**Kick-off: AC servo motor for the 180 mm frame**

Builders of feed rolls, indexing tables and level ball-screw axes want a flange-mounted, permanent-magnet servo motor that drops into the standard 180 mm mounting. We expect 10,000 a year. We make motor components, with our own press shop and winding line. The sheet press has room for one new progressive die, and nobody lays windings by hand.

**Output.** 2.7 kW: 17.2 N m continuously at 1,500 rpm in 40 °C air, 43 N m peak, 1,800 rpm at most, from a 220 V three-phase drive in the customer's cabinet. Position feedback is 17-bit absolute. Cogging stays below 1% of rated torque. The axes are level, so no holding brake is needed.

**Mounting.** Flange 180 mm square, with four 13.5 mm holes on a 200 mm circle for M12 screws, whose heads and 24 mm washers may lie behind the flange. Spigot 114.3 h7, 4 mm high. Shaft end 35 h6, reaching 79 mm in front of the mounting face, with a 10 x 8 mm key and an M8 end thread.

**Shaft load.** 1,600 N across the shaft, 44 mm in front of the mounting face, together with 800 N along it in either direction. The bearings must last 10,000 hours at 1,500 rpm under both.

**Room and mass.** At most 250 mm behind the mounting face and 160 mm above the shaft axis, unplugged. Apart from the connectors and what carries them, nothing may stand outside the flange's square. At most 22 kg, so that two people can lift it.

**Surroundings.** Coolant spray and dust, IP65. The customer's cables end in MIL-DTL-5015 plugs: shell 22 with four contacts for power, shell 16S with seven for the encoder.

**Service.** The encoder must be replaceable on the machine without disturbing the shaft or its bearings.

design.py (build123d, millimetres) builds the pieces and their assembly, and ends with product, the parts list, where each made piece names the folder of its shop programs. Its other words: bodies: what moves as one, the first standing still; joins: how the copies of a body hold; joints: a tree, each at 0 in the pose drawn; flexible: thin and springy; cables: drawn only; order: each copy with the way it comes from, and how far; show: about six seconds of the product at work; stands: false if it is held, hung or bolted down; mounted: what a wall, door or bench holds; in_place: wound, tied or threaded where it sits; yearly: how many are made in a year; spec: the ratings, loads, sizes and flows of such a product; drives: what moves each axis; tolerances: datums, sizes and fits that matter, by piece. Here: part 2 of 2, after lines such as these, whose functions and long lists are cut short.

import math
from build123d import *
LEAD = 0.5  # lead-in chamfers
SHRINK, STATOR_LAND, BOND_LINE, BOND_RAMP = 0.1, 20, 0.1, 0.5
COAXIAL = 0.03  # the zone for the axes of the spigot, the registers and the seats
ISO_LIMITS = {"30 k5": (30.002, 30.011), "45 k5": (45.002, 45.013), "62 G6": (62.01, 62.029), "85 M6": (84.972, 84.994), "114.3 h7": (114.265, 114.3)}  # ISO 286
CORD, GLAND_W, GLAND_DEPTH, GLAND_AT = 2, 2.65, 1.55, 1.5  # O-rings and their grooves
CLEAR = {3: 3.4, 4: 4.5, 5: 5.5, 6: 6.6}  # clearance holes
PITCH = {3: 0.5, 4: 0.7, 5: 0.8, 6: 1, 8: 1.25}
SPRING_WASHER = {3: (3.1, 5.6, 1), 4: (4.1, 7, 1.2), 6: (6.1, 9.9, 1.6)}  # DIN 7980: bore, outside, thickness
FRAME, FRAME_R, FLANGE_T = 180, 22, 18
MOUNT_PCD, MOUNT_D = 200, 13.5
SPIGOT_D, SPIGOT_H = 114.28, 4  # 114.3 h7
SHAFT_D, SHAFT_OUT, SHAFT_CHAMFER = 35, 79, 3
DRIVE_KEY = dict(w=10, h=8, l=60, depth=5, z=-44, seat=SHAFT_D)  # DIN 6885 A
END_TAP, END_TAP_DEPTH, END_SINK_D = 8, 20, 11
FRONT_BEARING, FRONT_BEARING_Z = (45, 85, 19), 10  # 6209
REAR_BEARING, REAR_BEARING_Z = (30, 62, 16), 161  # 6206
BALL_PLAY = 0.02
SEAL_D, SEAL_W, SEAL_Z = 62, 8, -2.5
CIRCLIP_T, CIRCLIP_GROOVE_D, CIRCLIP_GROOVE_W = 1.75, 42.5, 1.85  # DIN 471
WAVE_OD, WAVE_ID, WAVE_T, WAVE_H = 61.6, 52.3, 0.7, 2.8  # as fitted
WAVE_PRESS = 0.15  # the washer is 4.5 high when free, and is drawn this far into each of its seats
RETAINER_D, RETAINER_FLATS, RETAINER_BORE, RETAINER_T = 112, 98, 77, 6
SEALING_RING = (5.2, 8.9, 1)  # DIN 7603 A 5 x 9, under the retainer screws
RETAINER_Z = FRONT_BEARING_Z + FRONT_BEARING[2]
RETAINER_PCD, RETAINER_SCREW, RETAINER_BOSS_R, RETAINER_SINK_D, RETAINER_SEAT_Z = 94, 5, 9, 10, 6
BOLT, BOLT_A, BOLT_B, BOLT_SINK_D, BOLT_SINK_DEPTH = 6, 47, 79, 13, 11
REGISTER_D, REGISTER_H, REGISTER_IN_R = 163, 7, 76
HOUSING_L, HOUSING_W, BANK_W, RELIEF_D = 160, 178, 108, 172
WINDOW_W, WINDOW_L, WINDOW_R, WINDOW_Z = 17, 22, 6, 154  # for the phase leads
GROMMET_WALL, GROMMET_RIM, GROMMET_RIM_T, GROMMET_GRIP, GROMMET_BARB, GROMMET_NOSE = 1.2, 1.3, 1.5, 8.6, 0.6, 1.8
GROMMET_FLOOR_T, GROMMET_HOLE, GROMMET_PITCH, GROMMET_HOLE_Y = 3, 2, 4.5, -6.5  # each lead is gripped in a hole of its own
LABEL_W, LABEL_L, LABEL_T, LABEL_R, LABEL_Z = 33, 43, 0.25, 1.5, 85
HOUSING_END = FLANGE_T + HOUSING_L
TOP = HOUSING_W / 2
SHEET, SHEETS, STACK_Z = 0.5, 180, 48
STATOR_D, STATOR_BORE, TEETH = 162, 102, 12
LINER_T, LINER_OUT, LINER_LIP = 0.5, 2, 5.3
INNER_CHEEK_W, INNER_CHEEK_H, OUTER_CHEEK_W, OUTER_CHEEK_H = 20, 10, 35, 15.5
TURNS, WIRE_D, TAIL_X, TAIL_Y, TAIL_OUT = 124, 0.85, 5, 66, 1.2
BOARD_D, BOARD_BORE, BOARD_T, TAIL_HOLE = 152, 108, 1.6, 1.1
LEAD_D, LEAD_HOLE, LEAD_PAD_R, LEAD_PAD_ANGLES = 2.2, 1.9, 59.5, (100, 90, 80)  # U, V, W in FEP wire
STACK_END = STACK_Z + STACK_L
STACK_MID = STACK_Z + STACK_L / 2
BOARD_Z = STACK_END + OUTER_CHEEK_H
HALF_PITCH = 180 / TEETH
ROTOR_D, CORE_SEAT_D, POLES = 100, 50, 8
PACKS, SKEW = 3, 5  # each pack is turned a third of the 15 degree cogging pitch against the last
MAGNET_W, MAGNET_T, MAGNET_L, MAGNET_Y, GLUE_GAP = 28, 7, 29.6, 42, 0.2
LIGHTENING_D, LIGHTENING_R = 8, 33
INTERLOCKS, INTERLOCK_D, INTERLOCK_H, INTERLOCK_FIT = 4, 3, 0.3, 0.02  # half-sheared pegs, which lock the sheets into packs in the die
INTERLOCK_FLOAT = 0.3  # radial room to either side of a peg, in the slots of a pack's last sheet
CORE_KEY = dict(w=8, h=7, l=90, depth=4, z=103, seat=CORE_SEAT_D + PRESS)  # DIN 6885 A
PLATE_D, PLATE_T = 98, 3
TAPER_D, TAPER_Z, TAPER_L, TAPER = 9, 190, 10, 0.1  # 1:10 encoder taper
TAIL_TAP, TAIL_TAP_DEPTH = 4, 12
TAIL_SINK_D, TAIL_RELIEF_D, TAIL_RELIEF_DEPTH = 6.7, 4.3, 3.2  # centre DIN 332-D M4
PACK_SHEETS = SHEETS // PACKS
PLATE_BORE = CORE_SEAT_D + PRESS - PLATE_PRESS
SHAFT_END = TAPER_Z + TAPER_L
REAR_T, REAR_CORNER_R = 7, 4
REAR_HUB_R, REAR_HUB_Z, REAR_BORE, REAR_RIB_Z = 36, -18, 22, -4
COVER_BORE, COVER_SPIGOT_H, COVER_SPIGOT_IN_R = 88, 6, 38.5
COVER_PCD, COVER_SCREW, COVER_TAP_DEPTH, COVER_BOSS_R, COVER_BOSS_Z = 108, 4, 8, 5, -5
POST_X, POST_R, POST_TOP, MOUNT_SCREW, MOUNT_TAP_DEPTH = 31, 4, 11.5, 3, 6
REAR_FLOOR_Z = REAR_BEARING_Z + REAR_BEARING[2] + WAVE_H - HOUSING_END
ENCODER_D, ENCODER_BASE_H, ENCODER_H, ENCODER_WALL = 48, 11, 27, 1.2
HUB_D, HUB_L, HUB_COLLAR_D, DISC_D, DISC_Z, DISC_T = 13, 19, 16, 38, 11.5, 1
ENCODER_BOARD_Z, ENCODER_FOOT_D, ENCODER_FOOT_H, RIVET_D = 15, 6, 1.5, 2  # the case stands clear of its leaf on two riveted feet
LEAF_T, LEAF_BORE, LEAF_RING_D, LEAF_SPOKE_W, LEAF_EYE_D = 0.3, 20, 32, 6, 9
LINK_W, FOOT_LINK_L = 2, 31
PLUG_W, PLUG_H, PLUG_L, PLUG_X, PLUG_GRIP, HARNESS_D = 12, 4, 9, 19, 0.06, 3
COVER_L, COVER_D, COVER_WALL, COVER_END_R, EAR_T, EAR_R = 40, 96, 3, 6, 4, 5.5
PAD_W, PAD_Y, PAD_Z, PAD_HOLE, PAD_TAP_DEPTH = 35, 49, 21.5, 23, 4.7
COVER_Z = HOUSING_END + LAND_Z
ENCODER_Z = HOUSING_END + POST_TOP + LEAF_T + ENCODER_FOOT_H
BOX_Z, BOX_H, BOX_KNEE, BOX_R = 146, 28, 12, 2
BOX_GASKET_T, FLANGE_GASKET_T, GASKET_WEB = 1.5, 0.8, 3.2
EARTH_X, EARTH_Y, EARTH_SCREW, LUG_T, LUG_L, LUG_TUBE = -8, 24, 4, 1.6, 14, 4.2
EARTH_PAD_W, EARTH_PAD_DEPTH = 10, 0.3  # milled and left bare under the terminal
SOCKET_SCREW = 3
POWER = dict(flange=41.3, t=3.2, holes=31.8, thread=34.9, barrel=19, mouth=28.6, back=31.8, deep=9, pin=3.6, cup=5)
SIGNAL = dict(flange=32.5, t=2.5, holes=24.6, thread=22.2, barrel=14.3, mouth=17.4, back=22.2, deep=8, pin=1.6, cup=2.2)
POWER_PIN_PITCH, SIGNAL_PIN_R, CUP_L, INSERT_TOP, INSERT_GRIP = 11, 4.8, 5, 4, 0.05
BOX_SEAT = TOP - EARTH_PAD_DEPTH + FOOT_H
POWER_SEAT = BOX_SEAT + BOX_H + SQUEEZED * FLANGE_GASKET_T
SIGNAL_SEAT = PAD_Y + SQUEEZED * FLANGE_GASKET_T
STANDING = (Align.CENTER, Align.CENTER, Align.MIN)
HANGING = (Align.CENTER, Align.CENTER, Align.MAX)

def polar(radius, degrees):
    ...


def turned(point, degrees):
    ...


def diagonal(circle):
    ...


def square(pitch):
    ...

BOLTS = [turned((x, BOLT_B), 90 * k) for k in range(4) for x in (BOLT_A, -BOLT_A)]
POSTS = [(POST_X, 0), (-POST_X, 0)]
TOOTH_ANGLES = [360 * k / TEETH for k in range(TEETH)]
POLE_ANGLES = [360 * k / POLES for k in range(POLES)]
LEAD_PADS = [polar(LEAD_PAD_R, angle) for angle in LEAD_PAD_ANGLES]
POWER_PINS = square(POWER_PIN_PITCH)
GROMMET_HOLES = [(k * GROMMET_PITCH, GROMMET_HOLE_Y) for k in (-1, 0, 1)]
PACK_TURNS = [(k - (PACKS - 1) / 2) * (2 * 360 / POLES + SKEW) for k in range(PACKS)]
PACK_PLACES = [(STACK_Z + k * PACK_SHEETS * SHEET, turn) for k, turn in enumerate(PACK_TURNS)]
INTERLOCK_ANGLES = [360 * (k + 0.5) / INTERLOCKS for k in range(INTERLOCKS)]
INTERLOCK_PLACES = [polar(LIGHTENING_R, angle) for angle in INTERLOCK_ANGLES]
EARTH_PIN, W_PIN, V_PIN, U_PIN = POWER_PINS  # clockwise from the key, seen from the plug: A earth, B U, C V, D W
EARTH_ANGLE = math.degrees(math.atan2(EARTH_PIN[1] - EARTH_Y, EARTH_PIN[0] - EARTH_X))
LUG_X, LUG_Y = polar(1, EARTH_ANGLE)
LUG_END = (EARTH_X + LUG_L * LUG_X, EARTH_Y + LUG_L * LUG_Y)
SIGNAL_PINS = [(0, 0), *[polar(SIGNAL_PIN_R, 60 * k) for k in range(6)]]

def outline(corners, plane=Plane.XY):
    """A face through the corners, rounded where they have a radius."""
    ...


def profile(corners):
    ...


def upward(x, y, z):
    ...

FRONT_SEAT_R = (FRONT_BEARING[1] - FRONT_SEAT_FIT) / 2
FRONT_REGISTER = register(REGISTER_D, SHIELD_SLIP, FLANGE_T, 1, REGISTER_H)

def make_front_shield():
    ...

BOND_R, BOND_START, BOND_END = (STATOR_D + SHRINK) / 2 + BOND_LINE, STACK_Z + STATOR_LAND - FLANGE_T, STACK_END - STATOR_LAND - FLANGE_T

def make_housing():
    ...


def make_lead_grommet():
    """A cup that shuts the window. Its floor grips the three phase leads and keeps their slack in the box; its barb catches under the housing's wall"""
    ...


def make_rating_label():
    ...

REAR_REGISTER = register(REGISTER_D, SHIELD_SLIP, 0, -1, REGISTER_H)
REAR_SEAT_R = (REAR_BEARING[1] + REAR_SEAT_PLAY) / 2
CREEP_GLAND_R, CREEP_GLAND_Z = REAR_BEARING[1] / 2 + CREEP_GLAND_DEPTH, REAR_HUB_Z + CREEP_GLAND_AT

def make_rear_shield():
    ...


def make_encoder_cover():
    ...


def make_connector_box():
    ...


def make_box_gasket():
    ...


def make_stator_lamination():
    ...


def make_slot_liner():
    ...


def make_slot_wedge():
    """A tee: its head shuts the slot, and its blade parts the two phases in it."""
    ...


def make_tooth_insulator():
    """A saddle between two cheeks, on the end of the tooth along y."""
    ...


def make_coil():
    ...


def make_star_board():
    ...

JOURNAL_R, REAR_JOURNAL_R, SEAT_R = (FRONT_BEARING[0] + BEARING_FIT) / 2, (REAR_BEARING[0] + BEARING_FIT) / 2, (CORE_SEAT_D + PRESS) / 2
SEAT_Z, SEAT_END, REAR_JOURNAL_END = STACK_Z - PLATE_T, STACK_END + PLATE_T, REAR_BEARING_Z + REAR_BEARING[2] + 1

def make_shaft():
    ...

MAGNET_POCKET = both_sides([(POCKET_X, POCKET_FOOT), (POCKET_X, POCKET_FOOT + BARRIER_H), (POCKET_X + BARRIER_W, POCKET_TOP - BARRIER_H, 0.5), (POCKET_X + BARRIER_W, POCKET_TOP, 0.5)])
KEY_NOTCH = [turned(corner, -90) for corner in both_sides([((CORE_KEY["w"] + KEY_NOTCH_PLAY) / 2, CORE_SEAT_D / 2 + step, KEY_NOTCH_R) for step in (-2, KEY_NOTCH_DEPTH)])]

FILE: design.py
KEY_NOTCHES = [[turned(corner, -turn) for corner in KEY_NOTCH] for turn in PACK_TURNS]


def rotor_sketch():
    with BuildSketch() as sheet:
        Circle(ROTOR_D / 2)
        Circle(CORE_SEAT_D / 2, mode=Mode.SUBTRACT)
        for notch in KEY_NOTCHES:
            add(outline(notch), mode=Mode.SUBTRACT)
        with PolarLocations(0, POLES):
            add(outline(MAGNET_POCKET), mode=Mode.SUBTRACT)
        with PolarLocations(LIGHTENING_R, POLES, 180 / POLES):
            Circle(LIGHTENING_D / 2, mode=Mode.SUBTRACT)
    return sheet.sketch


def make_rotor_lamination():
    """Its pegs are pressed into the pits of the next sheet."""
    with BuildPart() as lamination:
        extrude(rotor_sketch(), amount=SHEET)
        with Locations(*[(x, y, SHEET) for x, y in INTERLOCK_PLACES]):
            Cylinder((INTERLOCK_D + INTERLOCK_FIT) / 2, INTERLOCK_H, align=STANDING)
        with Locations(*INTERLOCK_PLACES):
            Cylinder(INTERLOCK_D / 2, INTERLOCK_H, align=STANDING, mode=Mode.SUBTRACT)
    return lamination.part


def make_rotor_end_lamination():
    """The last sheet of a pack has radial slots in place of pegs, so that the pack ends flat.
    Their flanks grip the pegs of the sheet before and centre it, and leave the distance between the pegs free."""
    with BuildPart() as lamination:
        extrude(rotor_sketch(), amount=SHEET)
        with BuildSketch():
            with PolarLocations(LIGHTENING_R, INTERLOCKS, INTERLOCK_ANGLES[0]):
                SlotCenterToCenter(2 * INTERLOCK_FLOAT, INTERLOCK_D)
        extrude(amount=SHEET, mode=Mode.SUBTRACT)
    return lamination.part


def make_magnet():
    with BuildPart() as magnet:
        Box(MAGNET_W, MAGNET_T, MAGNET_L)
        chamfer(magnet.edges().filter_by(Axis.Z), 0.3)
    return magnet.part


def make_balance_plate():
    with BuildPart() as plate:
        with BuildSketch():
            Circle(PLATE_D / 2)
            Circle(PLATE_BORE / 2, mode=Mode.SUBTRACT)
            add(outline(KEY_NOTCH), mode=Mode.SUBTRACT)
        extrude(amount=PLATE_T)
    return plate.part


def make_bearing_retainer():
    with BuildPart() as retainer:
        with BuildSketch():
            Circle(RETAINER_D / 2)
            Rectangle(RETAINER_FLATS, RETAINER_FLATS, mode=Mode.INTERSECT)
            Circle(RETAINER_BORE / 2, mode=Mode.SUBTRACT)
        extrude(amount=RETAINER_T)
        with Locations(*diagonal(RETAINER_PCD)):
            Hole(RETAINER_SCREW / 2)
    return retainer.part


# ---------------------------------------------------------------- bought: bearings, seals and small parts
def inner_ring(bore, outside, width):
    r, land, ball = bore / 2, bore / 2 + 0.15 * (outside - bore), 0.15 * (outside - bore)
    with BuildPart() as ring:
        with BuildSketch(Plane.XZ):
            add(outline([(r, 0, 1), (land, 0), (land, width), (r, width, 1)]))
            with Locations(((bore + outside) / 4, width / 2)):
                Circle(ball + BALL_PLAY, mode=Mode.SUBTRACT)  # the raceway
        revolve(axis=Axis.Z)
    return ring.part


def outer_ring(bore, outside, width):
    r, land, ball = outside / 2, outside / 2 - 0.08 * (outside - bore), 0.15 * (outside - bore)
    band = bore / 2 + ball + BALL_PLAY
    with BuildPart() as ring:
        with BuildSketch(Plane.XZ):
            add(outline([(band, 0.6), (land, 0.6), (land, 0), (r, 0, 1), (r, width, 1), (land, width), (land, width - 0.6), (band, width - 0.6)]))
            with Locations(((bore + outside) / 4, width / 2)):
                Circle(ball)
        revolve(axis=Axis.Z)
    return ring.part


def make_front_inner_ring():
    return inner_ring(*FRONT_BEARING)


def make_front_outer_ring():
    return outer_ring(*FRONT_BEARING)


def make_rear_inner_ring():
    return inner_ring(*REAR_BEARING)


def make_rear_outer_ring():
    return outer_ring(*REAR_BEARING)


def make_shaft_seal():
    r, room = FRONT_BEARING[0] / 2, (SEAL_D - FRONT_BEARING[0]) / 2
    ring = [(0.93, 0), (1, 0.1), (1, 0.9), (0.93, 1), (0.76, 1), (0.72, 0.95), (0.72, 0.28)]
    lip = [(0.3, 0.28), (0.25, 0.42), (0.3, 0.56), (0.3, 0.76), (0.36, 0.8), (0.36, 0.88), (0.3, 0.95), (0.23, 0.95), (0, 0.72), (0.205, 0.28), (0.22, 0)]
    with BuildPart() as seal:
        with BuildSketch(Plane.XZ):
            add(outline([(r + a * room, b * SEAL_W) for a, b in ring] + [(r + a * SEAL_W, b * SEAL_W) for a, b in lip]))
            with Locations((r + 0.34 * SEAL_W, 0.66 * SEAL_W)):
                Circle(0.07 * SEAL_W)  # the garter spring
        revolve(axis=Axis.Z)
    return seal.part


def o_ring(bore):
    """As it lies in the groove of a register for that bore."""
    with BuildPart() as ring:
        Torus(bore / 2 - GLAND_DEPTH + CORD / 2, CORD / 2)
    return ring.part


def make_shield_o_ring():
    return o_ring(REGISTER_D)


def make_cover_o_ring():
    return o_ring(COVER_BORE)


def make_bearing_o_ring():
    with BuildPart() as ring:
        Torus(CREEP_GLAND_R - CORD / 2, CORD / 2)
    return ring.part


def make_wave_washer():
    wave = (WAVE_H - WAVE_T) / 2 + WAVE_PRESS
    rims = [Edge.make_spline([(*polar(d / 2, a), wave - WAVE_PRESS + polar(wave, 3 * a)[0]) for a in range(0, 360, 10)], periodic=True) for d in (WAVE_ID, WAVE_OD)]
    with BuildPart() as washer:
        extrude(Face.make_surface_from_curves(*rims), amount=WAVE_T, dir=(0, 0, 1))
    return washer.part


def make_circlip():
    inner, band, lug, lug_w, gap, hole = CIRCLIP_GROOVE_D / 2, 4.7, 6.7, 5, 5.6, 2.5
    across = (gap + lug_w) / 2
    with BuildPart() as ring:
        with BuildSketch():
            with Locations((0, 0.2 * band)):
                Circle(inner + 0.8 * band)
            with Locations((-across, 0), (across, 0)):
                Rectangle(lug_w, inner + lug, align=(Align.CENTER, Align.MAX))
            Circle(inner + lug, mode=Mode.INTERSECT)
            Circle(inner, mode=Mode.SUBTRACT)
            Rectangle(gap, inner + 2 * lug, align=(Align.CENTER, Align.MAX), mode=Mode.SUBTRACT)
            with Locations(*[(x, -inner - lug / 2) for x in (across, -across)]):
                Circle(hole / 2, mode=Mode.SUBTRACT)
        extrude(amount=CIRCLIP_T)
    return ring.part


def parallel_key(size):
    with BuildPart() as key:
        with BuildSketch():
            SlotOverall(size["l"], size["w"])
        extrude(amount=size["h"])
        chamfer(key.edges().group_by(Axis.Z)[0] + key.edges().group_by(Axis.Z)[-1], LEAD)
    return key.part


def cap_screw(d, length):
    """ISO 4762."""
    head, key = {3: (5.5, 2.5), 4: (7, 3), 5: (8.5, 4), 6: (10, 5)}[d]
    with BuildPart() as screw:
        revolve(profile([(0, -length), (0.38 * d, -length), (d / 2, 0.12 * d - length), (d / 2, 0), (head / 2, 0), (head / 2, 0.9 * d), (0.45 * head, d), (0, d)]), Axis.Z)
        with BuildSketch(Plane.XY.offset(d)):
            RegularPolygon(key / 2, 6, major_radius=False)
        extrude(amount=-0.55 * d, mode=Mode.SUBTRACT)
    return screw.part


def make_sealing_ring():
    bore, outside, thick = SEALING_RING
    with BuildPart() as ring:
        Cylinder(outside / 2, thick, align=STANDING)
        Hole(bore / 2)
    return ring.part


def spring_washer(d):
    bore, outside, thick = SPRING_WASHER[d]
    with BuildPart() as washer:
        Cylinder(outside / 2, thick, align=STANDING)
        Hole(bore / 2)
        with Locations(Location((outside / 2, 0, thick / 2), (30, 0, 0))):
            Box(outside / 2, thick / 5, 4 * thick, mode=Mode.SUBTRACT)
    return washer.part


def make_earth_terminal():
    palm, barrel = 8, 7
    with BuildPart() as lug:
        with BuildSketch():
            Circle(palm / 2)
            Rectangle(LUG_L - barrel + 1, LUG_TUBE - 1, align=(Align.MIN, Align.CENTER))
            Circle(EARTH_SCREW / 2 + 0.15, mode=Mode.SUBTRACT)
        extrude(amount=LUG_T)
        for d, start, mode in ((LUG_TUBE, LUG_L - barrel, Mode.ADD), (LEAD_D, LUG_L - barrel + 1, Mode.SUBTRACT)):
            with BuildSketch(Plane.YZ.offset(start)):
                with Locations((0, LUG_TUBE / 2 + 0.05)):
                    Circle(d / 2)
            extrude(amount=LUG_L - start, mode=mode)
    return lug.part


# ---------------------------------------------------------------- bought: receptacles, on their flange's underside
def flange_sketch(size):
    with BuildSketch() as flange:
        RectangleRounded(size["flange"], size["flange"], (size["flange"] - size["holes"]) / 2 - 1)
        Circle(size["back"] / 2, mode=Mode.SUBTRACT)
        with Locations(*square(size["holes"])):
            Circle(SOCKET_SCREW / 2 + 0.1, mode=Mode.SUBTRACT)
    return flange.sketch


def receptacle_shell(size):
    top, r, mouth, back = size["t"] + size["barrel"], size["thread"] / 2, size["mouth"] / 2, size["back"] / 2
    with BuildPart() as shell:
        extrude(flange_sketch(size), amount=size["t"])
        revolve(profile([(mouth, -size["deep"]), (back, -size["deep"]), (back, 0), (r, size["t"]), (r, top - 1), (r - 1, top), (mouth + LEAD, top), (mouth, top - LEAD)]), Axis.Z)
        with Locations((0, mouth, INSERT_TOP)):  # the key that clocks the plug
            Box(2, 3, top - INSERT_TOP - 1, align=STANDING)
    return shell.part


def receptacle_insert(size, pins):
    with BuildPart() as insert:
        with BuildSketch(Plane.XY.offset(-size["deep"])):
            Circle((size["mouth"] + INSERT_GRIP) / 2)
            with Locations(*pins):
                Circle((size["pin"] - INSERT_GRIP) / 2, mode=Mode.SUBTRACT)
        extrude(amount=size["deep"] + INSERT_TOP)
    return insert.part


def contact(size):
    """A pin with its solder cup."""
    tip, pin, cup, back = size["barrel"] + 1, size["pin"] / 2, size["cup"] / 2, -size["deep"]
    with BuildPart() as part:
        revolve(profile([(0, back - 1), (0.6 * cup, back - 1), (0.6 * cup, back - CUP_L), (cup, back - CUP_L), (cup, back), (pin, back), (pin, tip, 0.8 * pin), (0, tip)]), Axis.Z)
    return part.part


def flange_gasket(size):
    with BuildPart() as gasket:
        extrude(flange_sketch(size), amount=FLANGE_GASKET_T)
    return gasket.part


# ---------------------------------------------------------------- bought: encoder, on its base's front face
HUB_Z = TAPER_Z - ENCODER_Z
PLUG_Z = ENCODER_BOARD_Z + BOARD_T
LEAF_KNEES = [turned(post, 90) for post in POSTS]
ENCODER_FEET = [turned((-FOOT_LINK_L / math.sqrt(2), POST_X - FOOT_LINK_L / math.sqrt(2)), angle) for angle in (0, 180)]


def make_encoder_base():
    r, bore, inside = ENCODER_D / 2, HUB_D / 2 + 0.03, ENCODER_D / 2 - ENCODER_WALL
    with BuildPart() as base:
        revolve(profile([(bore, 0), (r, 0), (r, ENCODER_BASE_H), (inside, ENCODER_BASE_H), (inside, ENCODER_BOARD_Z), (DISC_D / 2 + 1, ENCODER_BOARD_Z),
                         (DISC_D / 2 + 1, ENCODER_BASE_H - 2), (HUB_COLLAR_D / 2, ENCODER_BASE_H - 2), (HUB_COLLAR_D / 2, DISC_Z - 0.05), (bore, DISC_Z - 0.05)]), Axis.Z)
        with Locations(*[(x, y, -ENCODER_FOOT_H) for x, y in ENCODER_FEET]):
            Cylinder(ENCODER_FOOT_D / 2, 3 * ENCODER_FOOT_H, align=STANDING)
            Cylinder(RIVET_D / 2, LEAF_T, align=HANGING)
            with Locations((0, 0, -LEAF_T)):
                Cylinder(RIVET_D, RIVET_D / 3, align=HANGING)
    return base.part


def make_encoder_hub():
    """The hollow taper hub with its code disc."""
    r, end, taper_end, hole = HUB_D / 2, HUB_Z + HUB_L, HUB_Z + TAPER_L + 1, CLEAR[TAIL_TAP] / 2
    with BuildPart() as hub:
        revolve(profile([(TAPER_D / 2, HUB_Z), (HUB_COLLAR_D / 2, HUB_Z), (HUB_COLLAR_D / 2, -0.05), (r, -0.05), (r, DISC_Z), (DISC_D / 2, DISC_Z), (DISC_D / 2, DISC_Z + DISC_T),
                         (r, DISC_Z + DISC_T), (r, end), (hole, end), (hole, taper_end), ((TAPER_D - TAPER * (TAPER_L + 1)) / 2, taper_end)]), Axis.Z)
    return hub.part


def make_encoder_board():
    """The sensor board with its chips and its socket."""
    with BuildPart() as board:
        with BuildSketch(Plane.XY.offset(ENCODER_BOARD_Z)):
            Circle(ENCODER_D / 2 - ENCODER_WALL)
            Circle(HUB_COLLAR_D / 2, mode=Mode.SUBTRACT)
        extrude(amount=BOARD_T)
        with BuildSketch(Plane.XY.offset(PLUG_Z)):
            with PolarLocations(ENCODER_D / 3 - 1, 3, 90, 270):
                Rectangle(7, 7)
        extrude(amount=1.5)
        with Locations((PLUG_X, 0, PLUG_Z)):
            Box(PLUG_L - 2, PLUG_W + 2, PLUG_H + 1, align=STANDING)
        with Locations((PLUG_X + PLUG_L / 2, 0, PLUG_Z + 0.5)):
            Box(PLUG_L, PLUG_W, PLUG_H, align=STANDING, mode=Mode.SUBTRACT)
        Cylinder(ENCODER_D / 2 - ENCODER_WALL, 2 * ENCODER_H, mode=Mode.INTERSECT)
    return board.part


def make_encoder_cap():
    r, inside = ENCODER_D / 2, ENCODER_D / 2 - ENCODER_WALL
    with BuildPart() as cap:
        revolve(profile([(inside, ENCODER_BASE_H), (r, ENCODER_BASE_H), (r, ENCODER_H, 2), (TAPER_D / 2, ENCODER_H), (TAPER_D / 2, ENCODER_H - ENCODER_WALL), (inside, ENCODER_H - ENCODER_WALL, 1)]), Axis.Z)
        with Locations((r, 0, PLUG_Z)):
            Box(PLUG_L, PLUG_W + 2, PLUG_H + 1, align=STANDING, mode=Mode.SUBTRACT)
    return cap.part


def make_encoder_mount():
    """The stator coupling. Two long links run from the posts to the knees of a floating yoke, and two more, square to these, from the knees to the case.
    Turning pulls the links lengthwise; end float and run-out only bend them, at under 1 N/mm along the shaft and 70 N/mm across it."""
    with BuildPart() as leaf:
        with BuildSketch():
            Circle(LEAF_RING_D / 2)
            SlotArc(Edge.make_line(*LEAF_KNEES), LEAF_SPOKE_W)
            for knee, post, foot in zip(LEAF_KNEES, POSTS, ENCODER_FEET):
                for end, eye in ((post, LEAF_EYE_D), (foot, ENCODER_FOOT_D)):
                    SlotArc(Edge.make_line(knee, end), LINK_W)
                    with Locations(end):
                        Circle(eye / 2)
            Circle(LEAF_BORE / 2, mode=Mode.SUBTRACT)
            for places, d in ((POSTS, CLEAR[MOUNT_SCREW]), (ENCODER_FEET, RIVET_D)):
                with Locations(*places):
                    Circle(d / 2, mode=Mode.SUBTRACT)
        extrude(amount=-LEAF_T)
    return leaf.part


def make_encoder_plug():
    with BuildPart() as plug:
        with Locations((PLUG_X + PLUG_L / 2, 0, PLUG_Z + 0.5)):
            Box(PLUG_L, PLUG_W + PLUG_GRIP, PLUG_H + PLUG_GRIP / 2, align=STANDING)
    return plug.part


# ---------------------------------------------------------------- places
MOTOR = Plane((0, 0, FRAME / 2), x_dir=(-1, 0, 0), z_dir=(0, 1, 0)).location
FORWARD = Rot(0, 180, 0)


def on_axis(z, angle=0):
    return MOTOR * Pos(0, 0, z) * Rot(0, 0, angle)


def on_top(y, z):
    """A place on top of the motor, with its z up and its y forward."""
    return MOTOR * upward(0, y, z).location


def in_keyway(key):
    return on_axis(key["z"]) * Pos(key["seat"] / 2 - key["depth"], 0) * Rot(0, 90, 0)


def spot(x, y, z):
    return [-x, z, FRAME / 2 + y]


def way(x, y, z):
    return [-x, z, y]


EARTH = on_top(TOP - EARTH_PAD_DEPTH, BOX_Z) * Pos(EARTH_X, EARTH_Y)
POWER_AT, SIGNAL_AT, ENCODER_AT = on_top(POWER_SEAT, BOX_Z), on_top(SIGNAL_SEAT, COVER_Z + PAD_Z), on_axis(ENCODER_Z)
LEAF_AT = on_axis(ENCODER_Z - ENCODER_FOOT_H)

if __name__ == "__main__":
    stator_lamination, rotor_lamination, magnet, plate = make_stator_lamination(), make_rotor_lamination(), make_magnet(), make_balance_plate()
    liner, wedge, insulator, coil, shield_ring = make_slot_liner(), make_slot_wedge(), make_tooth_insulator(), make_coil(), make_shield_o_ring()
    bolt, cover_screw, sealing_ring = cap_screw(BOLT, 20), cap_screw(COVER_SCREW, 12), make_sealing_ring()
    bolt_washer, m4_washer, small_washer = spring_washer(BOLT), spring_washer(COVER_SCREW), spring_washer(SOCKET_SCREW)
    retainer_screw, box_screw, signal_screw, mount_screw = cap_screw(RETAINER_SCREW, 30), cap_screw(SOCKET_SCREW, 40), cap_screw(SOCKET_SCREW, 8), cap_screw(MOUNT_SCREW, 6)
    end_lamination, power_pin, signal_pin = make_rotor_end_lamination(), contact(POWER), contact(SIGNAL)
    front_seats = [on_axis(BOLT_SINK_DEPTH) * Pos(x, y) * FORWARD for x, y in BOLTS]
    rear_seats = [on_axis(HOUSING_END + REAR_T) * Pos(x, y) for x, y in BOLTS]
    power_seats = [POWER_AT * Pos(x, y, POWER["t"]) for x, y in square(POWER["holes"])]
    signal_seats = [SIGNAL_AT * Pos(x, y, SIGNAL["t"]) for x, y in square(SIGNAL["holes"])]
    cover_seats = [on_axis(COVER_Z + EAR_T) * Pos(x, y) for x, y in diagonal(COVER_PCD)]
    retainer_seats = [on_axis(RETAINER_SEAT_Z) * Pos(x, y) * FORWARD for x, y in diagonal(RETAINER_PCD)]
    gland = GLAND_AT + GLAND_W / 2
    assembly = Compound(children=[
        on_axis(FLANGE_T) * make_housing(),  # Housing-1
        on_axis(0) * make_front_shield(),  # Front shield-1
        on_axis(HOUSING_END) * make_rear_shield(),  # Rear shield-1
        on_axis(COVER_Z) * make_encoder_cover(),  # Encoder cover-1
        on_top(TOP, LABEL_Z) * make_rating_label(),  # Rating label-1
        on_axis(FLANGE_T + gland) * shield_ring,  # Shield O-ring-1
        on_axis(HOUSING_END - gland) * shield_ring,  # Shield O-ring-2
        on_axis(COVER_Z + gland) * make_cover_o_ring(),  # Cover O-ring-1
        *[seat * bolt_washer for seat in front_seats + rear_seats],  # Bolt washer
        *[seat * Pos(0, 0, SPRING_WASHER[BOLT][2]) * bolt for seat in front_seats + rear_seats],  # Shield bolt
        *[seat * m4_washer for seat in cover_seats],  # Cover washer
        *[seat * Pos(0, 0, SPRING_WASHER[COVER_SCREW][2]) * cover_screw for seat in cover_seats],  # Cover screw
        *[on_axis(STACK_Z + k * SHEET) * stator_lamination for k in range(SHEETS)],  # Stator lamination
        *[on_axis(STACK_Z - LINER_OUT, angle + HALF_PITCH) * liner for angle in TOOTH_ANGLES],  # Slot liner
        *[on_axis(STACK_Z, angle) * FORWARD * insulator for angle in TOOTH_ANGLES],  # Tooth insulator
        *[on_axis(STACK_END, angle) * insulator for angle in TOOTH_ANGLES],  # Tooth insulator
        *[on_axis(STACK_MID, angle) * coil for angle in TOOTH_ANGLES],  # Coil
        *[on_axis(STACK_Z - INNER_CHEEK_H, angle + HALF_PITCH) * wedge for angle in TOOTH_ANGLES],  # Slot wedge
        on_axis(BOARD_Z) * make_star_board(),  # Star board-1
        on_top(TOP, WINDOW_Z) * make_lead_grommet(),  # Lead grommet-1
        on_axis(0) * make_shaft(),  # Shaft-1
        in_keyway(DRIVE_KEY) * parallel_key(DRIVE_KEY),  # Key-1
        in_keyway(CORE_KEY) * parallel_key(CORE_KEY),  # Core key-1
        *[on_axis(z + k * SHEET, turn) * rotor_lamination for z, turn in PACK_PLACES for k in range(PACK_SHEETS - 1)],  # Rotor lamination
        *[on_axis(z + (PACK_SHEETS - 1) * SHEET, turn) * end_lamination for z, turn in PACK_PLACES],  # Rotor end lamination
        *[on_axis(z + PACK_SHEETS * SHEET / 2, angle + turn) * Pos(0, MAGNET_Y) * magnet for z, turn in PACK_PLACES for angle in POLE_ANGLES],  # Magnet
        *[on_axis(z) * plate for z in (SEAT_Z, STACK_END)],  # Balance plate
        on_axis(FRONT_BEARING_Z) * make_front_inner_ring(),  # Front inner ring-1
        on_axis(FRONT_BEARING_Z) * make_front_outer_ring(),  # Front outer ring-1
        on_axis(FRONT_BEARING_Z - CIRCLIP_T) * make_circlip(),  # Circlip-1
        on_axis(RETAINER_Z) * make_bearing_retainer(),  # Bearing retainer-1
        *[seat * sealing_ring for seat in retainer_seats],  # Sealing ring
        *[seat * Pos(0, 0, SEALING_RING[2]) * retainer_screw for seat in retainer_seats],  # Retainer screw
        on_axis(SEAL_Z) * make_shaft_seal(),  # Shaft seal-1
        on_axis(REAR_BEARING_Z) * make_rear_inner_ring(),  # Rear inner ring-1
        on_axis(REAR_BEARING_Z) * make_rear_outer_ring(),  # Rear outer ring-1
        on_axis(REAR_BEARING_Z + REAR_BEARING[2]) * make_wave_washer(),  # Wave washer-1
        on_axis(HOUSING_END + CREEP_GLAND_Z + GLAND_W / 2) * make_bearing_o_ring(),  # Bearing O-ring-1
        ENCODER_AT * make_encoder_base(),  # Encoder base-1
        ENCODER_AT * make_encoder_hub(),  # Encoder hub-1
        ENCODER_AT * make_encoder_board(),  # Encoder board-1
        ENCODER_AT * make_encoder_cap(),  # Encoder cap-1
        LEAF_AT * make_encoder_mount(),  # Encoder mount-1
        ENCODER_AT * make_encoder_plug(),  # Encoder plug-1
        on_axis(TAPER_Z + HUB_L) * m4_washer,  # Hub washer-1
        on_axis(TAPER_Z + HUB_L + SPRING_WASHER[TAIL_TAP][2]) * cap_screw(TAIL_TAP, 20),  # Hub screw-1
        *[LEAF_AT * Pos(x, y) * small_washer for x, y in POSTS],  # Mount washer
        *[LEAF_AT * Pos(x, y, SPRING_WASHER[MOUNT_SCREW][2]) * mount_screw for x, y in POSTS],  # Mount screw
        on_top(PAD_Y, COVER_Z + PAD_Z) * flange_gasket(SIGNAL),  # Signal gasket-1
        SIGNAL_AT * receptacle_shell(SIGNAL),  # Signal receptacle-1
        SIGNAL_AT * receptacle_insert(SIGNAL, SIGNAL_PINS),  # Signal insert-1
        *[SIGNAL_AT * Pos(x, y) * signal_pin for x, y in SIGNAL_PINS],  # Signal pin
        *[seat * small_washer for seat in power_seats + signal_seats],  # Receptacle washer
        *[seat * Pos(0, 0, SPRING_WASHER[SOCKET_SCREW][2]) * signal_screw for seat in signal_seats],  # Signal screw
        EARTH * Rot(0, 0, EARTH_ANGLE) * make_earth_terminal(),  # Earth terminal-1
        EARTH * Pos(0, 0, LUG_T) * m4_washer,  # Earth washer-1
        EARTH * Pos(0, 0, LUG_T + SPRING_WASHER[EARTH_SCREW][2]) * cap_screw(EARTH_SCREW, 10),  # Earth screw-1
        on_top(TOP, BOX_Z) * make_box_gasket(),  # Box gasket-1
        on_top(BOX_SEAT, BOX_Z) * make_connector_box(),  # Connector box-1
        on_top(BOX_SEAT + BOX_H, BOX_Z) * flange_gasket(POWER),  # Power gasket-1
        POWER_AT * receptacle_shell(POWER),  # Power receptacle-1
        POWER_AT * receptacle_insert(POWER, POWER_PINS),  # Power insert-1
        *[POWER_AT * Pos(x, y) * power_pin for x, y in POWER_PINS],  # Power pin
        *[seat * Pos(0, 0, SPRING_WASHER[SOCKET_SCREW][2]) * box_screw for seat in power_seats],  # Box screw
    ])


# ---------------------------------------------------------------- product
def copies(name, last, first=1):
    return [f"{name}-{k}" for k in range(first, last + 1)]


def put(names, direction, travel):
    return {"put": names if isinstance(names, list) else [names], "from": direction, "travel": travel}


def female(thread, start, end):
    return {"male": False, "d": thread, "pitch": PITCH[thread], "from": list(start), "to": list(end)}


def fit(diameter, z, size, **more):
    """A round face about a piece's axis, with its tolerance."""
    return {"at": [0, 0, z], "d": round(diameter, 2), "size": size, **more}


def iso_fit(diameter, z, name, **more):
    """A round face that is drawn inside the limits of a standard fit."""
    return fit(diameter, z, [round(limit - diameter, 3) for limit in ISO_LIMITS[name]], **more)


def register_fits(corners):
    """The lands of a shield's register, on both sides of its groove."""
    return [fit(2 * r, (start + end) / 2, "js6", position=COAXIAL) for (r, start), (_, end) in (corners[0:2], corners[4:6])]


def rotor_pack(k):
    sheets = ROTOR_PACKS[k]
    return [{"group": f"rotor pack {k + 1}", "steps": [{"put": sheets[:1]}, *[put(sheet, REAR, 5) for sheet in sheets[1:]], put(MAGNETS[k * POLES:(k + 1) * POLES], REAR, 35)]},
            put(f"@rotor pack {k + 1}", REAR, 160)]


def phase_lead(pad, hole, loop, pin):
    """Taut from its pad to its hole in the grommet; then round half a loop in the box, which lets the receptacle lift out for soldering, to its pin."""
    (x, y), top, (hole_x, hole_z) = pad, BOARD_Z + BOARD_T, (hole[0], WINDOW_Z - hole[1])
    points = [((x, y, top), (0, 0, 1)), ((0.8 * x, y + BEND_R, top + BEND_R), (-0.03 * x, 1, 0)),
              *[((hole_x, TOP - GROMMET_GRIP + rise, hole_z), (0, 1, 0)) for rise in (0, GROMMET_FLOOR_T)],
              *[((across, TOP + up, BOX_Z - forward), (dx, dz, -dy)) for (across, forward, up), (dx, dy, dz) in loop],
              ((pin[0], CUP_Y, BOX_Z - pin[1]), (0, 1, 0))]
    return [["stator", spot(*at), way(*heading)] for at, heading in points]


FRONT, REAR, ABOVE = way(0, 0, -1), way(0, 0, 1), way(0, 1, 0)
BLACK, BLACK_SCREW = "black paint", "blackened steel"
ENCODER = "optical absolute encoder 48 mm, 17 bit, 5 V 0.1 A, hollow 1:10 taper shaft 9 mm, with leaf mount"
POWER_UNIT = "receptacle MS3102E22-22P, sealed, 4 solder pins, 500 V 46 A"
SIGNAL_UNIT = "receptacle MS3102E16S-1P, sealed, 7 solder pins, 500 V 13 A"
FRONT_UNIT, REAR_UNIT = "deep groove ball bearing 6209-2RS C3, 45 x 85 x 19", "deep groove ball bearing 6206-2RS, 30 x 62 x 16"
M3_WASHER, M4_WASHER = "spring lock washer M3, DIN 7980, square section, 3.1 x 5.6 x 1", "spring lock washer M4, DIN 7980, square section, 4.1 x 7 x 1.2"
STATOR_SHEETS, MAGNETS = copies("Stator lamination", SHEETS), copies("Magnet", PACKS * POLES)
LAND_SHEETS, BONDED_FROM = round((STATOR_LAND - BOND_RAMP) / SHEET), round(STATOR_LAND / SHEET)

ROTOR_PACKS = [[*copies("Rotor lamination", (k + 1) * (PACK_SHEETS - 1), k * (PACK_SHEETS - 1) + 1), f"Rotor end lamination-{k + 1}"] for k in range(PACKS)]
ROTOR_SHEETS = [sheet for pack in ROTOR_PACKS for sheet in pack]
FRONT_BEARING_MID, REAR_BEARING_MID = FRONT_BEARING_Z + FRONT_BEARING[2] / 2, REAR_BEARING_Z + REAR_BEARING[2] / 2
CUP_Y, SIGNAL_CUP_Y = POWER_SEAT - POWER["deep"] - CUP_L, SIGNAL_SEAT - SIGNAL["deep"] - CUP_L
BEND_R, LOOP_R, HARNESS_Z = 9, 36, ENCODER_Z + PLUG_Z + 0.5 + PLUG_H / 2
LEAD_WAYS = [  # colour, pin, and the loop in the box's axes from the housing's top, as places with their headings
    ("red", U_PIN, [((-11.5, -5.5, 9), (-0.3, 1, 0)), ((-3.5, 7, 5.5), (1, 0.1, -0.2)), ((5.5, 1.5, 6.5), (0.3, -0.8, 0.3))]),
    ("blue", V_PIN, [((12, -5, 6), (0.4, 1, -0.2)), ((5, 7, 1.5), (-1.5, 0.3, -0.1)), ((-5.5, 2.5, 4.5), (-0.8, -1, 0.8))]),
    ("black", W_PIN, [((10, -1, 6), (0.5, 1, 0.3)), ((2.5, 19, 5), (-0.8, 0.1, 0)), ((-6.5, 12.5, 6.5), (-0.2, -1.1, 0.3))])]

product = {
    "name": "AC servo motor",
    "yearly": 10000,
    "pieces": {
        "Housing": {"folder": "housing", "material": "aluminium 6063-T6", "finish": BLACK},
        # painted black all over, with the machined faces left bare
        "Front shield": {"folder": "front_shield", "material": "aluminium A380", "finish": "aluminium", "inside": BLACK},
        "Rear shield": {"folder": "rear_shield", "material": "aluminium A380", "finish": BLACK},
        "Encoder cover": {"folder": "encoder_cover", "material": "aluminium A380", "finish": BLACK},
        "Connector box": {"folder": "connector_box", "material": "aluminium A380", "finish": BLACK},
        "Box gasket": {"folder": "box_gasket", "material": "rubber NBR", "finish": "black rubber"},
        "Lead grommet": {"folder": "lead_grommet", "material": "rubber EPDM", "finish": "black rubber"},
        "Rating label": {"folder": "rating_label", "material": "PET", "finish": "white plastic"},
        "Stator lamination": {"folder": "stator_lamination", "material": "electrical steel M400-50A", "finish": "steel"},
        "Slot liner": {"folder": "slot_liner", "material": "PET", "finish": "white plastic"},
        "Slot wedge": {"folder": "slot_wedge", "material": "PBT-GF30 V0", "finish": "#d8c98c plastic"},
        "Tooth insulator": {"folder": "tooth_insulator", "material": "PBT-GF30 V0", "finish": "#d8c98c plastic"},
        "Star board": {"folder": "star_board", "material": "FR4", "finish": "green plastic"},
        "Shaft": {"folder": "shaft", "material": "steel C45", "finish": "bright steel", "threads": [female(TAIL_TAP, (0, 0, SHAFT_END - TAIL_RELIEF_DEPTH), (0, 0, SHAFT_END - TAIL_TAP_DEPTH))]},
        "Rotor lamination": {"folder": "rotor_lamination", "material": "electrical steel M400-50A", "finish": "steel"},
        "Rotor end lamination": {"folder": "rotor_end_lamination", "material": "electrical steel M400-50A", "finish": "steel"},
        "Balance plate": {"folder": "balance_plate", "material": "aluminium 5052-H32", "finish": "aluminium"},
        "Bearing retainer": {"folder": "bearing_retainer", "material": "mild steel S235", "finish": "zinc steel"},
        "Coil": {"bought": f"enamelled copper winding wire {WIRE_D} mm, class F, {TURNS} turns, 31 m", "material": "copper", "finish": "copper", "grams": 157},
        "Magnet": {"bought": f"neodymium block magnet N42SH, {MAGNET_L} x {MAGNET_W} x {MAGNET_T}, magnetised through its thickness", "material": "neodymium", "finish": "nickel", "grams": 43.5},
        "Front inner ring": {"bought": FRONT_UNIT, "material": "bearing steel 100Cr6", "finish": "bright steel", "grams": 130},
        "Front outer ring": {"bought": FRONT_UNIT, "material": "bearing steel 100Cr6", "finish": "bright steel", "grams": 290},
        "Rear inner ring": {"bought": REAR_UNIT, "material": "bearing steel 100Cr6", "finish": "bright steel", "grams": 60},
        "Rear outer ring": {"bought": REAR_UNIT, "material": "bearing steel 100Cr6", "finish": "bright steel", "grams": 140},
        "Wave washer": {"bought": "wave spring washer for bearing 6206, 61.6 x 52.3 x 0.7, 4.5 free, 120 N at 2.8", "material": "spring steel", "finish": "bright steel", "grams": 4.6, "flexible": True},
        "Circlip": {"bought": "shaft circlip DIN 471 45 x 1.75, groove 42.5 x 1.85", "material": "spring steel", "finish": "blackened spring steel", "grams": 7.2, "flexible": True},
        "Shaft seal": {"bought": "rotary shaft seal 45 x 62 x 8, type A, nbr", "material": "rubber", "finish": "black rubber", "grams": 25},
        "Key": {"bought": "parallel key DIN6885 A 10 x 8 x 60, steel C45", "material": "steel C45", "finish": "bright steel", "grams": 36},
        "Core key": {"bought": "parallel key DIN6885 A 8 x 7 x 90, steel C45", "material": "steel C45", "finish": "bright steel", "grams": 39},
        "Bearing O-ring": {"bought": "O-ring 62 x 2, NBR", "material": "rubber NBR", "finish": "black rubber", "grams": 0.8},
        "Shield O-ring": {"bought": "O-ring 158 x 2, NBR", "material": "rubber NBR", "finish": "black rubber", "grams": 2},
        "Cover O-ring": {"bought": "O-ring 84 x 2, NBR", "material": "rubber NBR", "finish": "black rubber", "grams": 1},
        "Encoder base": {"bought": ENCODER, "material": "aluminium", "finish": "aluminium", "grams": 45},
        "Encoder hub": {"bought": ENCODER, "material": "stainless steel", "finish": "bright steel", "grams": 18},
        "Encoder board": {"bought": ENCODER, "material": "FR4", "finish": "green plastic", "grams": 7},
        "Encoder cap": {"bought": ENCODER, "material": "PBT", "finish": "black plastic", "grams": 6},
        "Encoder mount": {"bought": ENCODER, "material": "stainless spring steel 301", "finish": "bright steel", "grams": 3},
        "Encoder plug": {"bought": "keyed crimp plug, 7 ways, 1.25 mm pitch", "material": "PA6", "finish": "white plastic", "grams": 0.5},
        "Power receptacle": {"bought": POWER_UNIT, "material": "aluminium", "finish": "#5f6b68 paint", "grams": 34},
        "Power insert": {"bought": POWER_UNIT, "material": "rubber CR", "finish": "black rubber", "grams": 11},
        "Power pin": {"bought": POWER_UNIT, "material": "brass", "finish": "silver", "grams": 3},
        "Power gasket": {"bought": "flange gasket for MS3102 shell 22, 0.8 thick", "material": "rubber CR", "finish": "black rubber", "grams": 1},
        "Signal receptacle": {"bought": SIGNAL_UNIT, "material": "aluminium", "finish": "#5f6b68 paint", "grams": 13},
        "Signal insert": {"bought": SIGNAL_UNIT, "material": "rubber CR", "finish": "black rubber", "grams": 4},
        "Signal pin": {"bought": SIGNAL_UNIT, "material": "brass", "finish": "silver", "grams": 0.5},
        "Signal gasket": {"bought": "flange gasket for MS3102 shell 16S, 0.8 thick", "material": "rubber CR", "finish": "black rubber", "grams": 0.8},
        "Earth terminal": {"bought": "bare ring terminal 2.5 mm2, M4", "material": "copper, tinned", "finish": "tin", "grams": 1.2},
        "Shield bolt": {"bought": "ISO4762 M6x20", "finish": BLACK_SCREW},
        "Retainer screw": {"bought": "ISO4762 M5x30", "finish": BLACK_SCREW},
        "Sealing ring": {"bought": "flat sealing ring DIN 7603 A 5 x 9 x 1, aluminium, for M5", "material": "aluminium", "finish": "aluminium", "grams": 0.1},
        "Cover screw": {"bought": "ISO4762 M4x12", "finish": BLACK_SCREW},
        "Earth screw": {"bought": "ISO4762 M4x10", "finish": "zinc steel"},
        "Hub screw": {"bought": "ISO4762 M4x20", "finish": BLACK_SCREW},
        "Box screw": {"bought": "ISO4762 M3x40", "finish": BLACK_SCREW},
        "Signal screw": {"bought": "ISO4762 M3x8", "finish": BLACK_SCREW},
        "Mount screw": {"bought": "ISO4762 M3x6", "finish": BLACK_SCREW},
        "Bolt washer": {"bought": "spring lock washer M6, DIN 7980, square section, 6.1 x 9.9 x 1.6", "material": "spring steel", "finish": BLACK_SCREW, "grams": 0.6},
        "Cover washer": {"bought": M4_WASHER, "material": "spring steel", "finish": BLACK_SCREW, "grams": 0.2},
        "Hub washer": {"bought": M4_WASHER, "material": "spring steel", "finish": BLACK_SCREW, "grams": 0.2},
        "Earth washer": {"bought": M4_WASHER, "material": "spring steel", "finish": "zinc steel", "grams": 0.2},
        "Mount washer": {"bought": M3_WASHER, "material": "spring steel", "finish": "zinc steel", "grams": 0.1},
        "Receptacle washer": {"bought": M3_WASHER, "material": "spring steel", "finish": "zinc steel", "grams": 0.1},
    },
    "bodies": {
        "stator": ["Housing-1"],
        "rotor": ["Shaft-1", "Key-1", "Core key-1", *ROTOR_SHEETS, *MAGNETS, *copies("Balance plate", 2),
                  "Front inner ring-1", "Rear inner ring-1", "Circlip-1", "Encoder hub-1", "Hub washer-1", "Hub screw-1"],
    },
    "joins": [
        *[[sheet, after, "weld"] for sheet, after in zip(STATOR_SHEETS, STATOR_SHEETS[1:])],
        *[[sheet, "Housing-1", "press"] for sheet in STATOR_SHEETS[:LAND_SHEETS] + STATOR_SHEETS[-LAND_SHEETS:]],
        *[[sheet, "Housing-1", "glue"] for sheet in STATOR_SHEETS[BONDED_FROM:-BONDED_FROM]],
        *[[sheet, after, "press"] for pack in ROTOR_PACKS for sheet, after in zip(pack, pack[1:])],
        *[[sheet, "Shaft-1", "press"] for sheet in ROTOR_SHEETS],
        *[[name, "Shaft-1", "press"] for name in (*copies("Balance plate", 2), "Front inner ring-1", "Rear inner ring-1", "Key-1", "Core key-1")],
        ["Front outer ring-1", "Front shield-1", "press"],
        *[[name, ROTOR_SHEETS[k // POLES * PACK_SHEETS + PACK_SHEETS // 2], "glue"] for k, name in enumerate(MAGNETS)],
        *[[name, STATOR_SHEETS[SHEETS // 2], "glue"] for name in copies("Slot liner", TEETH)],
        *[[name, STATOR_SHEETS[0], "glue"] for name in copies("Tooth insulator", TEETH)],
        *[[name, STATOR_SHEETS[-1], "glue"] for name in copies("Tooth insulator", 2 * TEETH, TEETH + 1)],
        *[[f"Slot wedge-{k}", f"Slot liner-{k}", "glue"] for k in range(1, TEETH + 1)],
        *[[f"Coil-{k}", f"Tooth insulator-{k}", "glue"] for k in range(1, TEETH + 1)],
        *[["Star board-1", name, "glue"] for name in copies("Tooth insulator", 2 * TEETH, TEETH + 1)],
        *[[name, "Star board-1", "solder"] for name in copies("Coil", TEETH)],
        ["Shaft seal-1", "Front shield-1", "press"],
        ["Rating label-1", "Housing-1", "glue"],
        ["Lead grommet-1", "Housing-1", "snap"],
        # each receptacle comes with its rubber insert tight in the shell and round the pins
        *[[f"{unit} insert-1", name, "press"] for unit, pins in (("Power", POWER_PINS), ("Signal", SIGNAL_PINS))
          for name in (f"{unit} receptacle-1", *copies(f"{unit} pin", len(pins)))],
        ["Encoder plug-1", "Encoder board-1", "press"],
    ],
    "joints": [{"name": "shaft", "type": "hinge", "on": "stator", "moves": "rotor", "at": spot(0, 0, STACK_MID), "axis": FRONT}],
    "drives": [{"joint": "shaft", "by": ["Coil-1", "Magnet-1"], "rated": 17.2, "peak": 43, "speed": 10800, "brake": False}],  # 1,800 rpm at most
    # Rails: three phases, 220 V, 10.5 A rated and 26 A peak, from the drive in the cabinet; 5 V, 0.1 A and a 3.6 V backup cell from the same drive.
    # Winding: power pins U, V, W, three 1.5 mm2 leads, star board, four coils in parallel on each phase. The fourth pin earths the housing, and through it the box.
    # Encoder: seven signal pins (screen, 5 V, 0 V, two for the cell, a data pair), one harness, keyed plug.
    # The motor never hangs on the mains: fuses, current limit, overload trip and stop circuit are the drive's.
    "cables": [
        *[{"d": LEAD_D, "finish": f"{colour} plastic", "through": phase_lead(pad, hole, loop, pin)}
          for (colour, pin, loop), pad, hole in zip(LEAD_WAYS, LEAD_PADS, GROMMET_HOLES)],
        # the earth lead is 40 longer than drawn, and lies folded in the box
        {"d": LEAD_D, "finish": "#9acd32 plastic", "through": [
            ["stator", spot(LUG_END[0], TOP - EARTH_PAD_DEPTH + LUG_TUBE / 2, BOX_Z - LUG_END[1]), way(LUG_X, 0, -LUG_Y)],
            ["stator", spot(EARTH_PIN[0], TOP - EARTH_PAD_DEPTH + LUG_TUBE / 2 + BEND_R, BOX_Z - EARTH_PIN[1]), ABOVE],
            ["stator", spot(EARTH_PIN[0], CUP_Y, BOX_Z - EARTH_PIN[1]), ABOVE]]},
        {"d": HARNESS_D, "finish": "grey plastic", "through": [
            ["stator", spot(PLUG_X + PLUG_L, 0, HARNESS_Z), way(1, 0, 0)],
            ["stator", spot(PLUG_X + PLUG_L + BEND_R + 1, -BEND_R - 1, HARNESS_Z), way(0, -1, 0)],
            ["stator", spot(0, -LOOP_R, HARNESS_Z), way(-1, 0, 0)],
            ["stator", spot(-LOOP_R, 0, HARNESS_Z), ABOVE],
            ["stator", spot(-BEND_R - 1, SIGNAL_CUP_Y - BEND_R - 1, COVER_Z + PAD_Z), way(1, 0, 0)],
            ["stator", spot(0, SIGNAL_CUP_Y, COVER_Z + PAD_Z), ABOVE]]},
    ],
    "order": [
        {"group": "wound stator", "steps": [
            {"put": [STATOR_SHEETS[0]]},
            *[put(sheet, REAR, 5) for sheet in STATOR_SHEETS[1:]],
            put(copies("Slot liner", TEETH), REAR, 100),
            put(copies("Tooth insulator", TEETH), FRONT, 20),
            put(copies("Tooth insulator", 2 * TEETH, TEETH + 1), REAR, 20),
            {"put": copies("Coil", TEETH), "in_place": "wound"},
            put(copies("Slot wedge", TEETH), REAR, 120),
            put("Star board-1", REAR, 20)]},
        {"put": ["Housing-1"]},
        put("@wound stator", REAR, 150),  # the housing is warmed to 120 C, and its band is filled with epoxy
        # the leads are drawn taut, gripped and soldered while both ends of the housing are open
        put("Lead grommet-1", ABOVE, 15),
        put("Earth terminal-1", ABOVE, 15),
        put("Earth washer-1", ABOVE, 15),
        put("Earth screw-1", ABOVE, 20),
        put("Box gasket-1", ABOVE, 15),
        put("Connector box-1", ABOVE, 15),
        put("Power gasket-1", ABOVE, 10),
        put(["Power receptacle-1", "Power insert-1", *copies("Power pin", len(POWER_PINS))], ABOVE, 25),
        put(copies("Receptacle washer", 4), ABOVE, 25),
        put(copies("Box screw", 4), ABOVE, 65),
        {"group": "rotor", "steps": [
            {"put": ["Shaft-1"]},
            put("Balance plate-1", REAR, 160),
            put("Core key-1", way(1, 0, 0), 15),
            *[step for k in range(PACKS) for step in rotor_pack(k)],
            put("Balance plate-2", REAR, 70),
            put(["Rear inner ring-1", "Rear outer ring-1"], REAR, 45),
            {"group": "front end", "steps": [
                {"put": ["Front shield-1"]},
                put("Shield O-ring-1", REAR, 15),
                put(["Front inner ring-1", "Front outer ring-1"], REAR, 25),
                put("Bearing retainer-1", REAR, 10),
                put(copies("Sealing ring", 4), FRONT, 15),
                put(copies("Retainer screw", 4), FRONT, 45)]},
            put("@front end", FRONT, 120),  # a sleeve through the seal's bore presses on the inner ring
            put("Circlip-1", FRONT, 95)]},
        put("@rotor", FRONT, 190),
        put(copies("Bolt washer", 8), FRONT, 15),
        put(copies("Shield bolt", 8), FRONT, 35),
        {"group": "rear end", "steps": [{"put": ["Rear shield-1"]}, put("Shield O-ring-2", FRONT, 25), put("Cover O-ring-1", REAR, 15),
                                        put("Wave washer-1", FRONT, 25), put("Bearing O-ring-1", FRONT, 15)]},
        put("@rear end", REAR, 45),
        put(copies("Bolt washer", 16, 9), REAR, 15),
        put(copies("Shield bolt", 16, 9), REAR, 30),
        put([f"Encoder {part}-1" for part in ("base", "hub", "board", "cap", "mount")], REAR, 20),
        put("Hub washer-1", REAR, 30),
        put("Hub screw-1", REAR, 30),
        put(copies("Mount washer", 2), REAR, 35),
        put(copies("Mount screw", 2), REAR, 40),
        {"group": "wired cover", "steps": [
            {"put": ["Encoder cover-1"]},
            put("Signal gasket-1", ABOVE, 10),
            put(["Signal receptacle-1", "Signal insert-1", *copies("Signal pin", len(SIGNAL_PINS))], ABOVE, 25),
            put(copies("Receptacle washer", 8, 5), ABOVE, 20),
            put(copies("Signal screw", 4), ABOVE, 30)]},
        put("Encoder plug-1", way(1, 0, 0), 15),
        put("@wired cover", REAR, 45),
        put(copies("Cover washer", 4), REAR, 40),
        put(copies("Cover screw", 4), REAR, 50),
        put("Shaft seal-1", FRONT, 90),  # no oil reaches its lip, so the hollow behind it is packed with lithium grease
        put("Key-1", way(1, 0, 0), 15),
        put("Rating label-1", ABOVE, 10),
    ],
    "show": [{"move": {"shaft": 90}, "seconds": 0.8}, {"move": {"shaft": 180}, "seconds": 0.8},
             {"move": {"shaft": 1080}, "seconds": 2.2, "steady": True}, {"move": {"shaft": 0}, "seconds": 2.2}],
    # the fits that centre the rotor in the stator, those that keep bearings, packs and plates on the shaft, and the two that the driven machine takes
    "tolerances": {
        "Housing": {"features": [*[fit(REGISTER_D, z, "JS7", position=COAXIAL) for z in (REGISTER_H / 2, HOUSING_L - REGISTER_H / 2)],
                                 *[fit(STATOR_D, z, "JS7", position=COAXIAL) for z in (BOND_START - STATOR_LAND / 2, BOND_END + STATOR_LAND / 2)]]},
        "Front shield": {"features": [*register_fits(FRONT_REGISTER), iso_fit(SPIGOT_D, -SPIGOT_H / 2, "114.3 h7", position=COAXIAL),
                                      iso_fit(2 * FRONT_SEAT_R, FRONT_BEARING_MID, "85 M6", position=COAXIAL)]},
        "Rear shield": {"features": [*register_fits(REAR_REGISTER),
                                     *[iso_fit(2 * REAR_SEAT_R, (CREEP_GLAND_Z + end) / 2, "62 G6", position=COAXIAL) for end in (REAR_HUB_Z, REAR_FLOOR_Z)]]},
        "Shaft": {"features": [fit(SHAFT_D, DRIVE_KEY["z"], "h6"), iso_fit(2 * JOURNAL_R, FRONT_BEARING_MID, "45 k5"), iso_fit(2 * REAR_JOURNAL_R, REAR_BEARING_MID, "30 k5")]},
        "Stator lamination": {"features": [fit(STATOR_D + SHRINK, SHEET / 2, [-0.06, 0.06])]},
        **{name: {"features": [fit(CORE_SEAT_D, SHEET / 2, [-0.06, 0.02])]} for name in ("Rotor lamination", "Rotor end lamination")},
        "Balance plate": {"features": [fit(PLATE_BORE, PLATE_T / 2, "JS7")]},
    },
    "stands": False,
    "mounted": ["Front shield-1"],
    "spec": {
        "size": [FRAME, SHAFT_OUT + COVER_Z + COVER_L, None],
        "grams": 19500,
        "volts": 220, "watts": 2700, "ip": 65,
        "mates": [["Front shield-1", f"PCD {MOUNT_PCD}"], ["Shaft-1", f"M{END_TAP}"]],
        "loads": [{"on": "Shaft-1", "newtons": 1600, "way": way(0, -1, 0), "at": spot(0, 0, DRIVE_KEY["z"])},
                  {"on": "Shaft-1", "newtons": 800, "way": REAR, "at": spot(0, 0, -SHAFT_OUT)},
                  {"joint": "shaft", "newton_metres": 43}],
    },
}
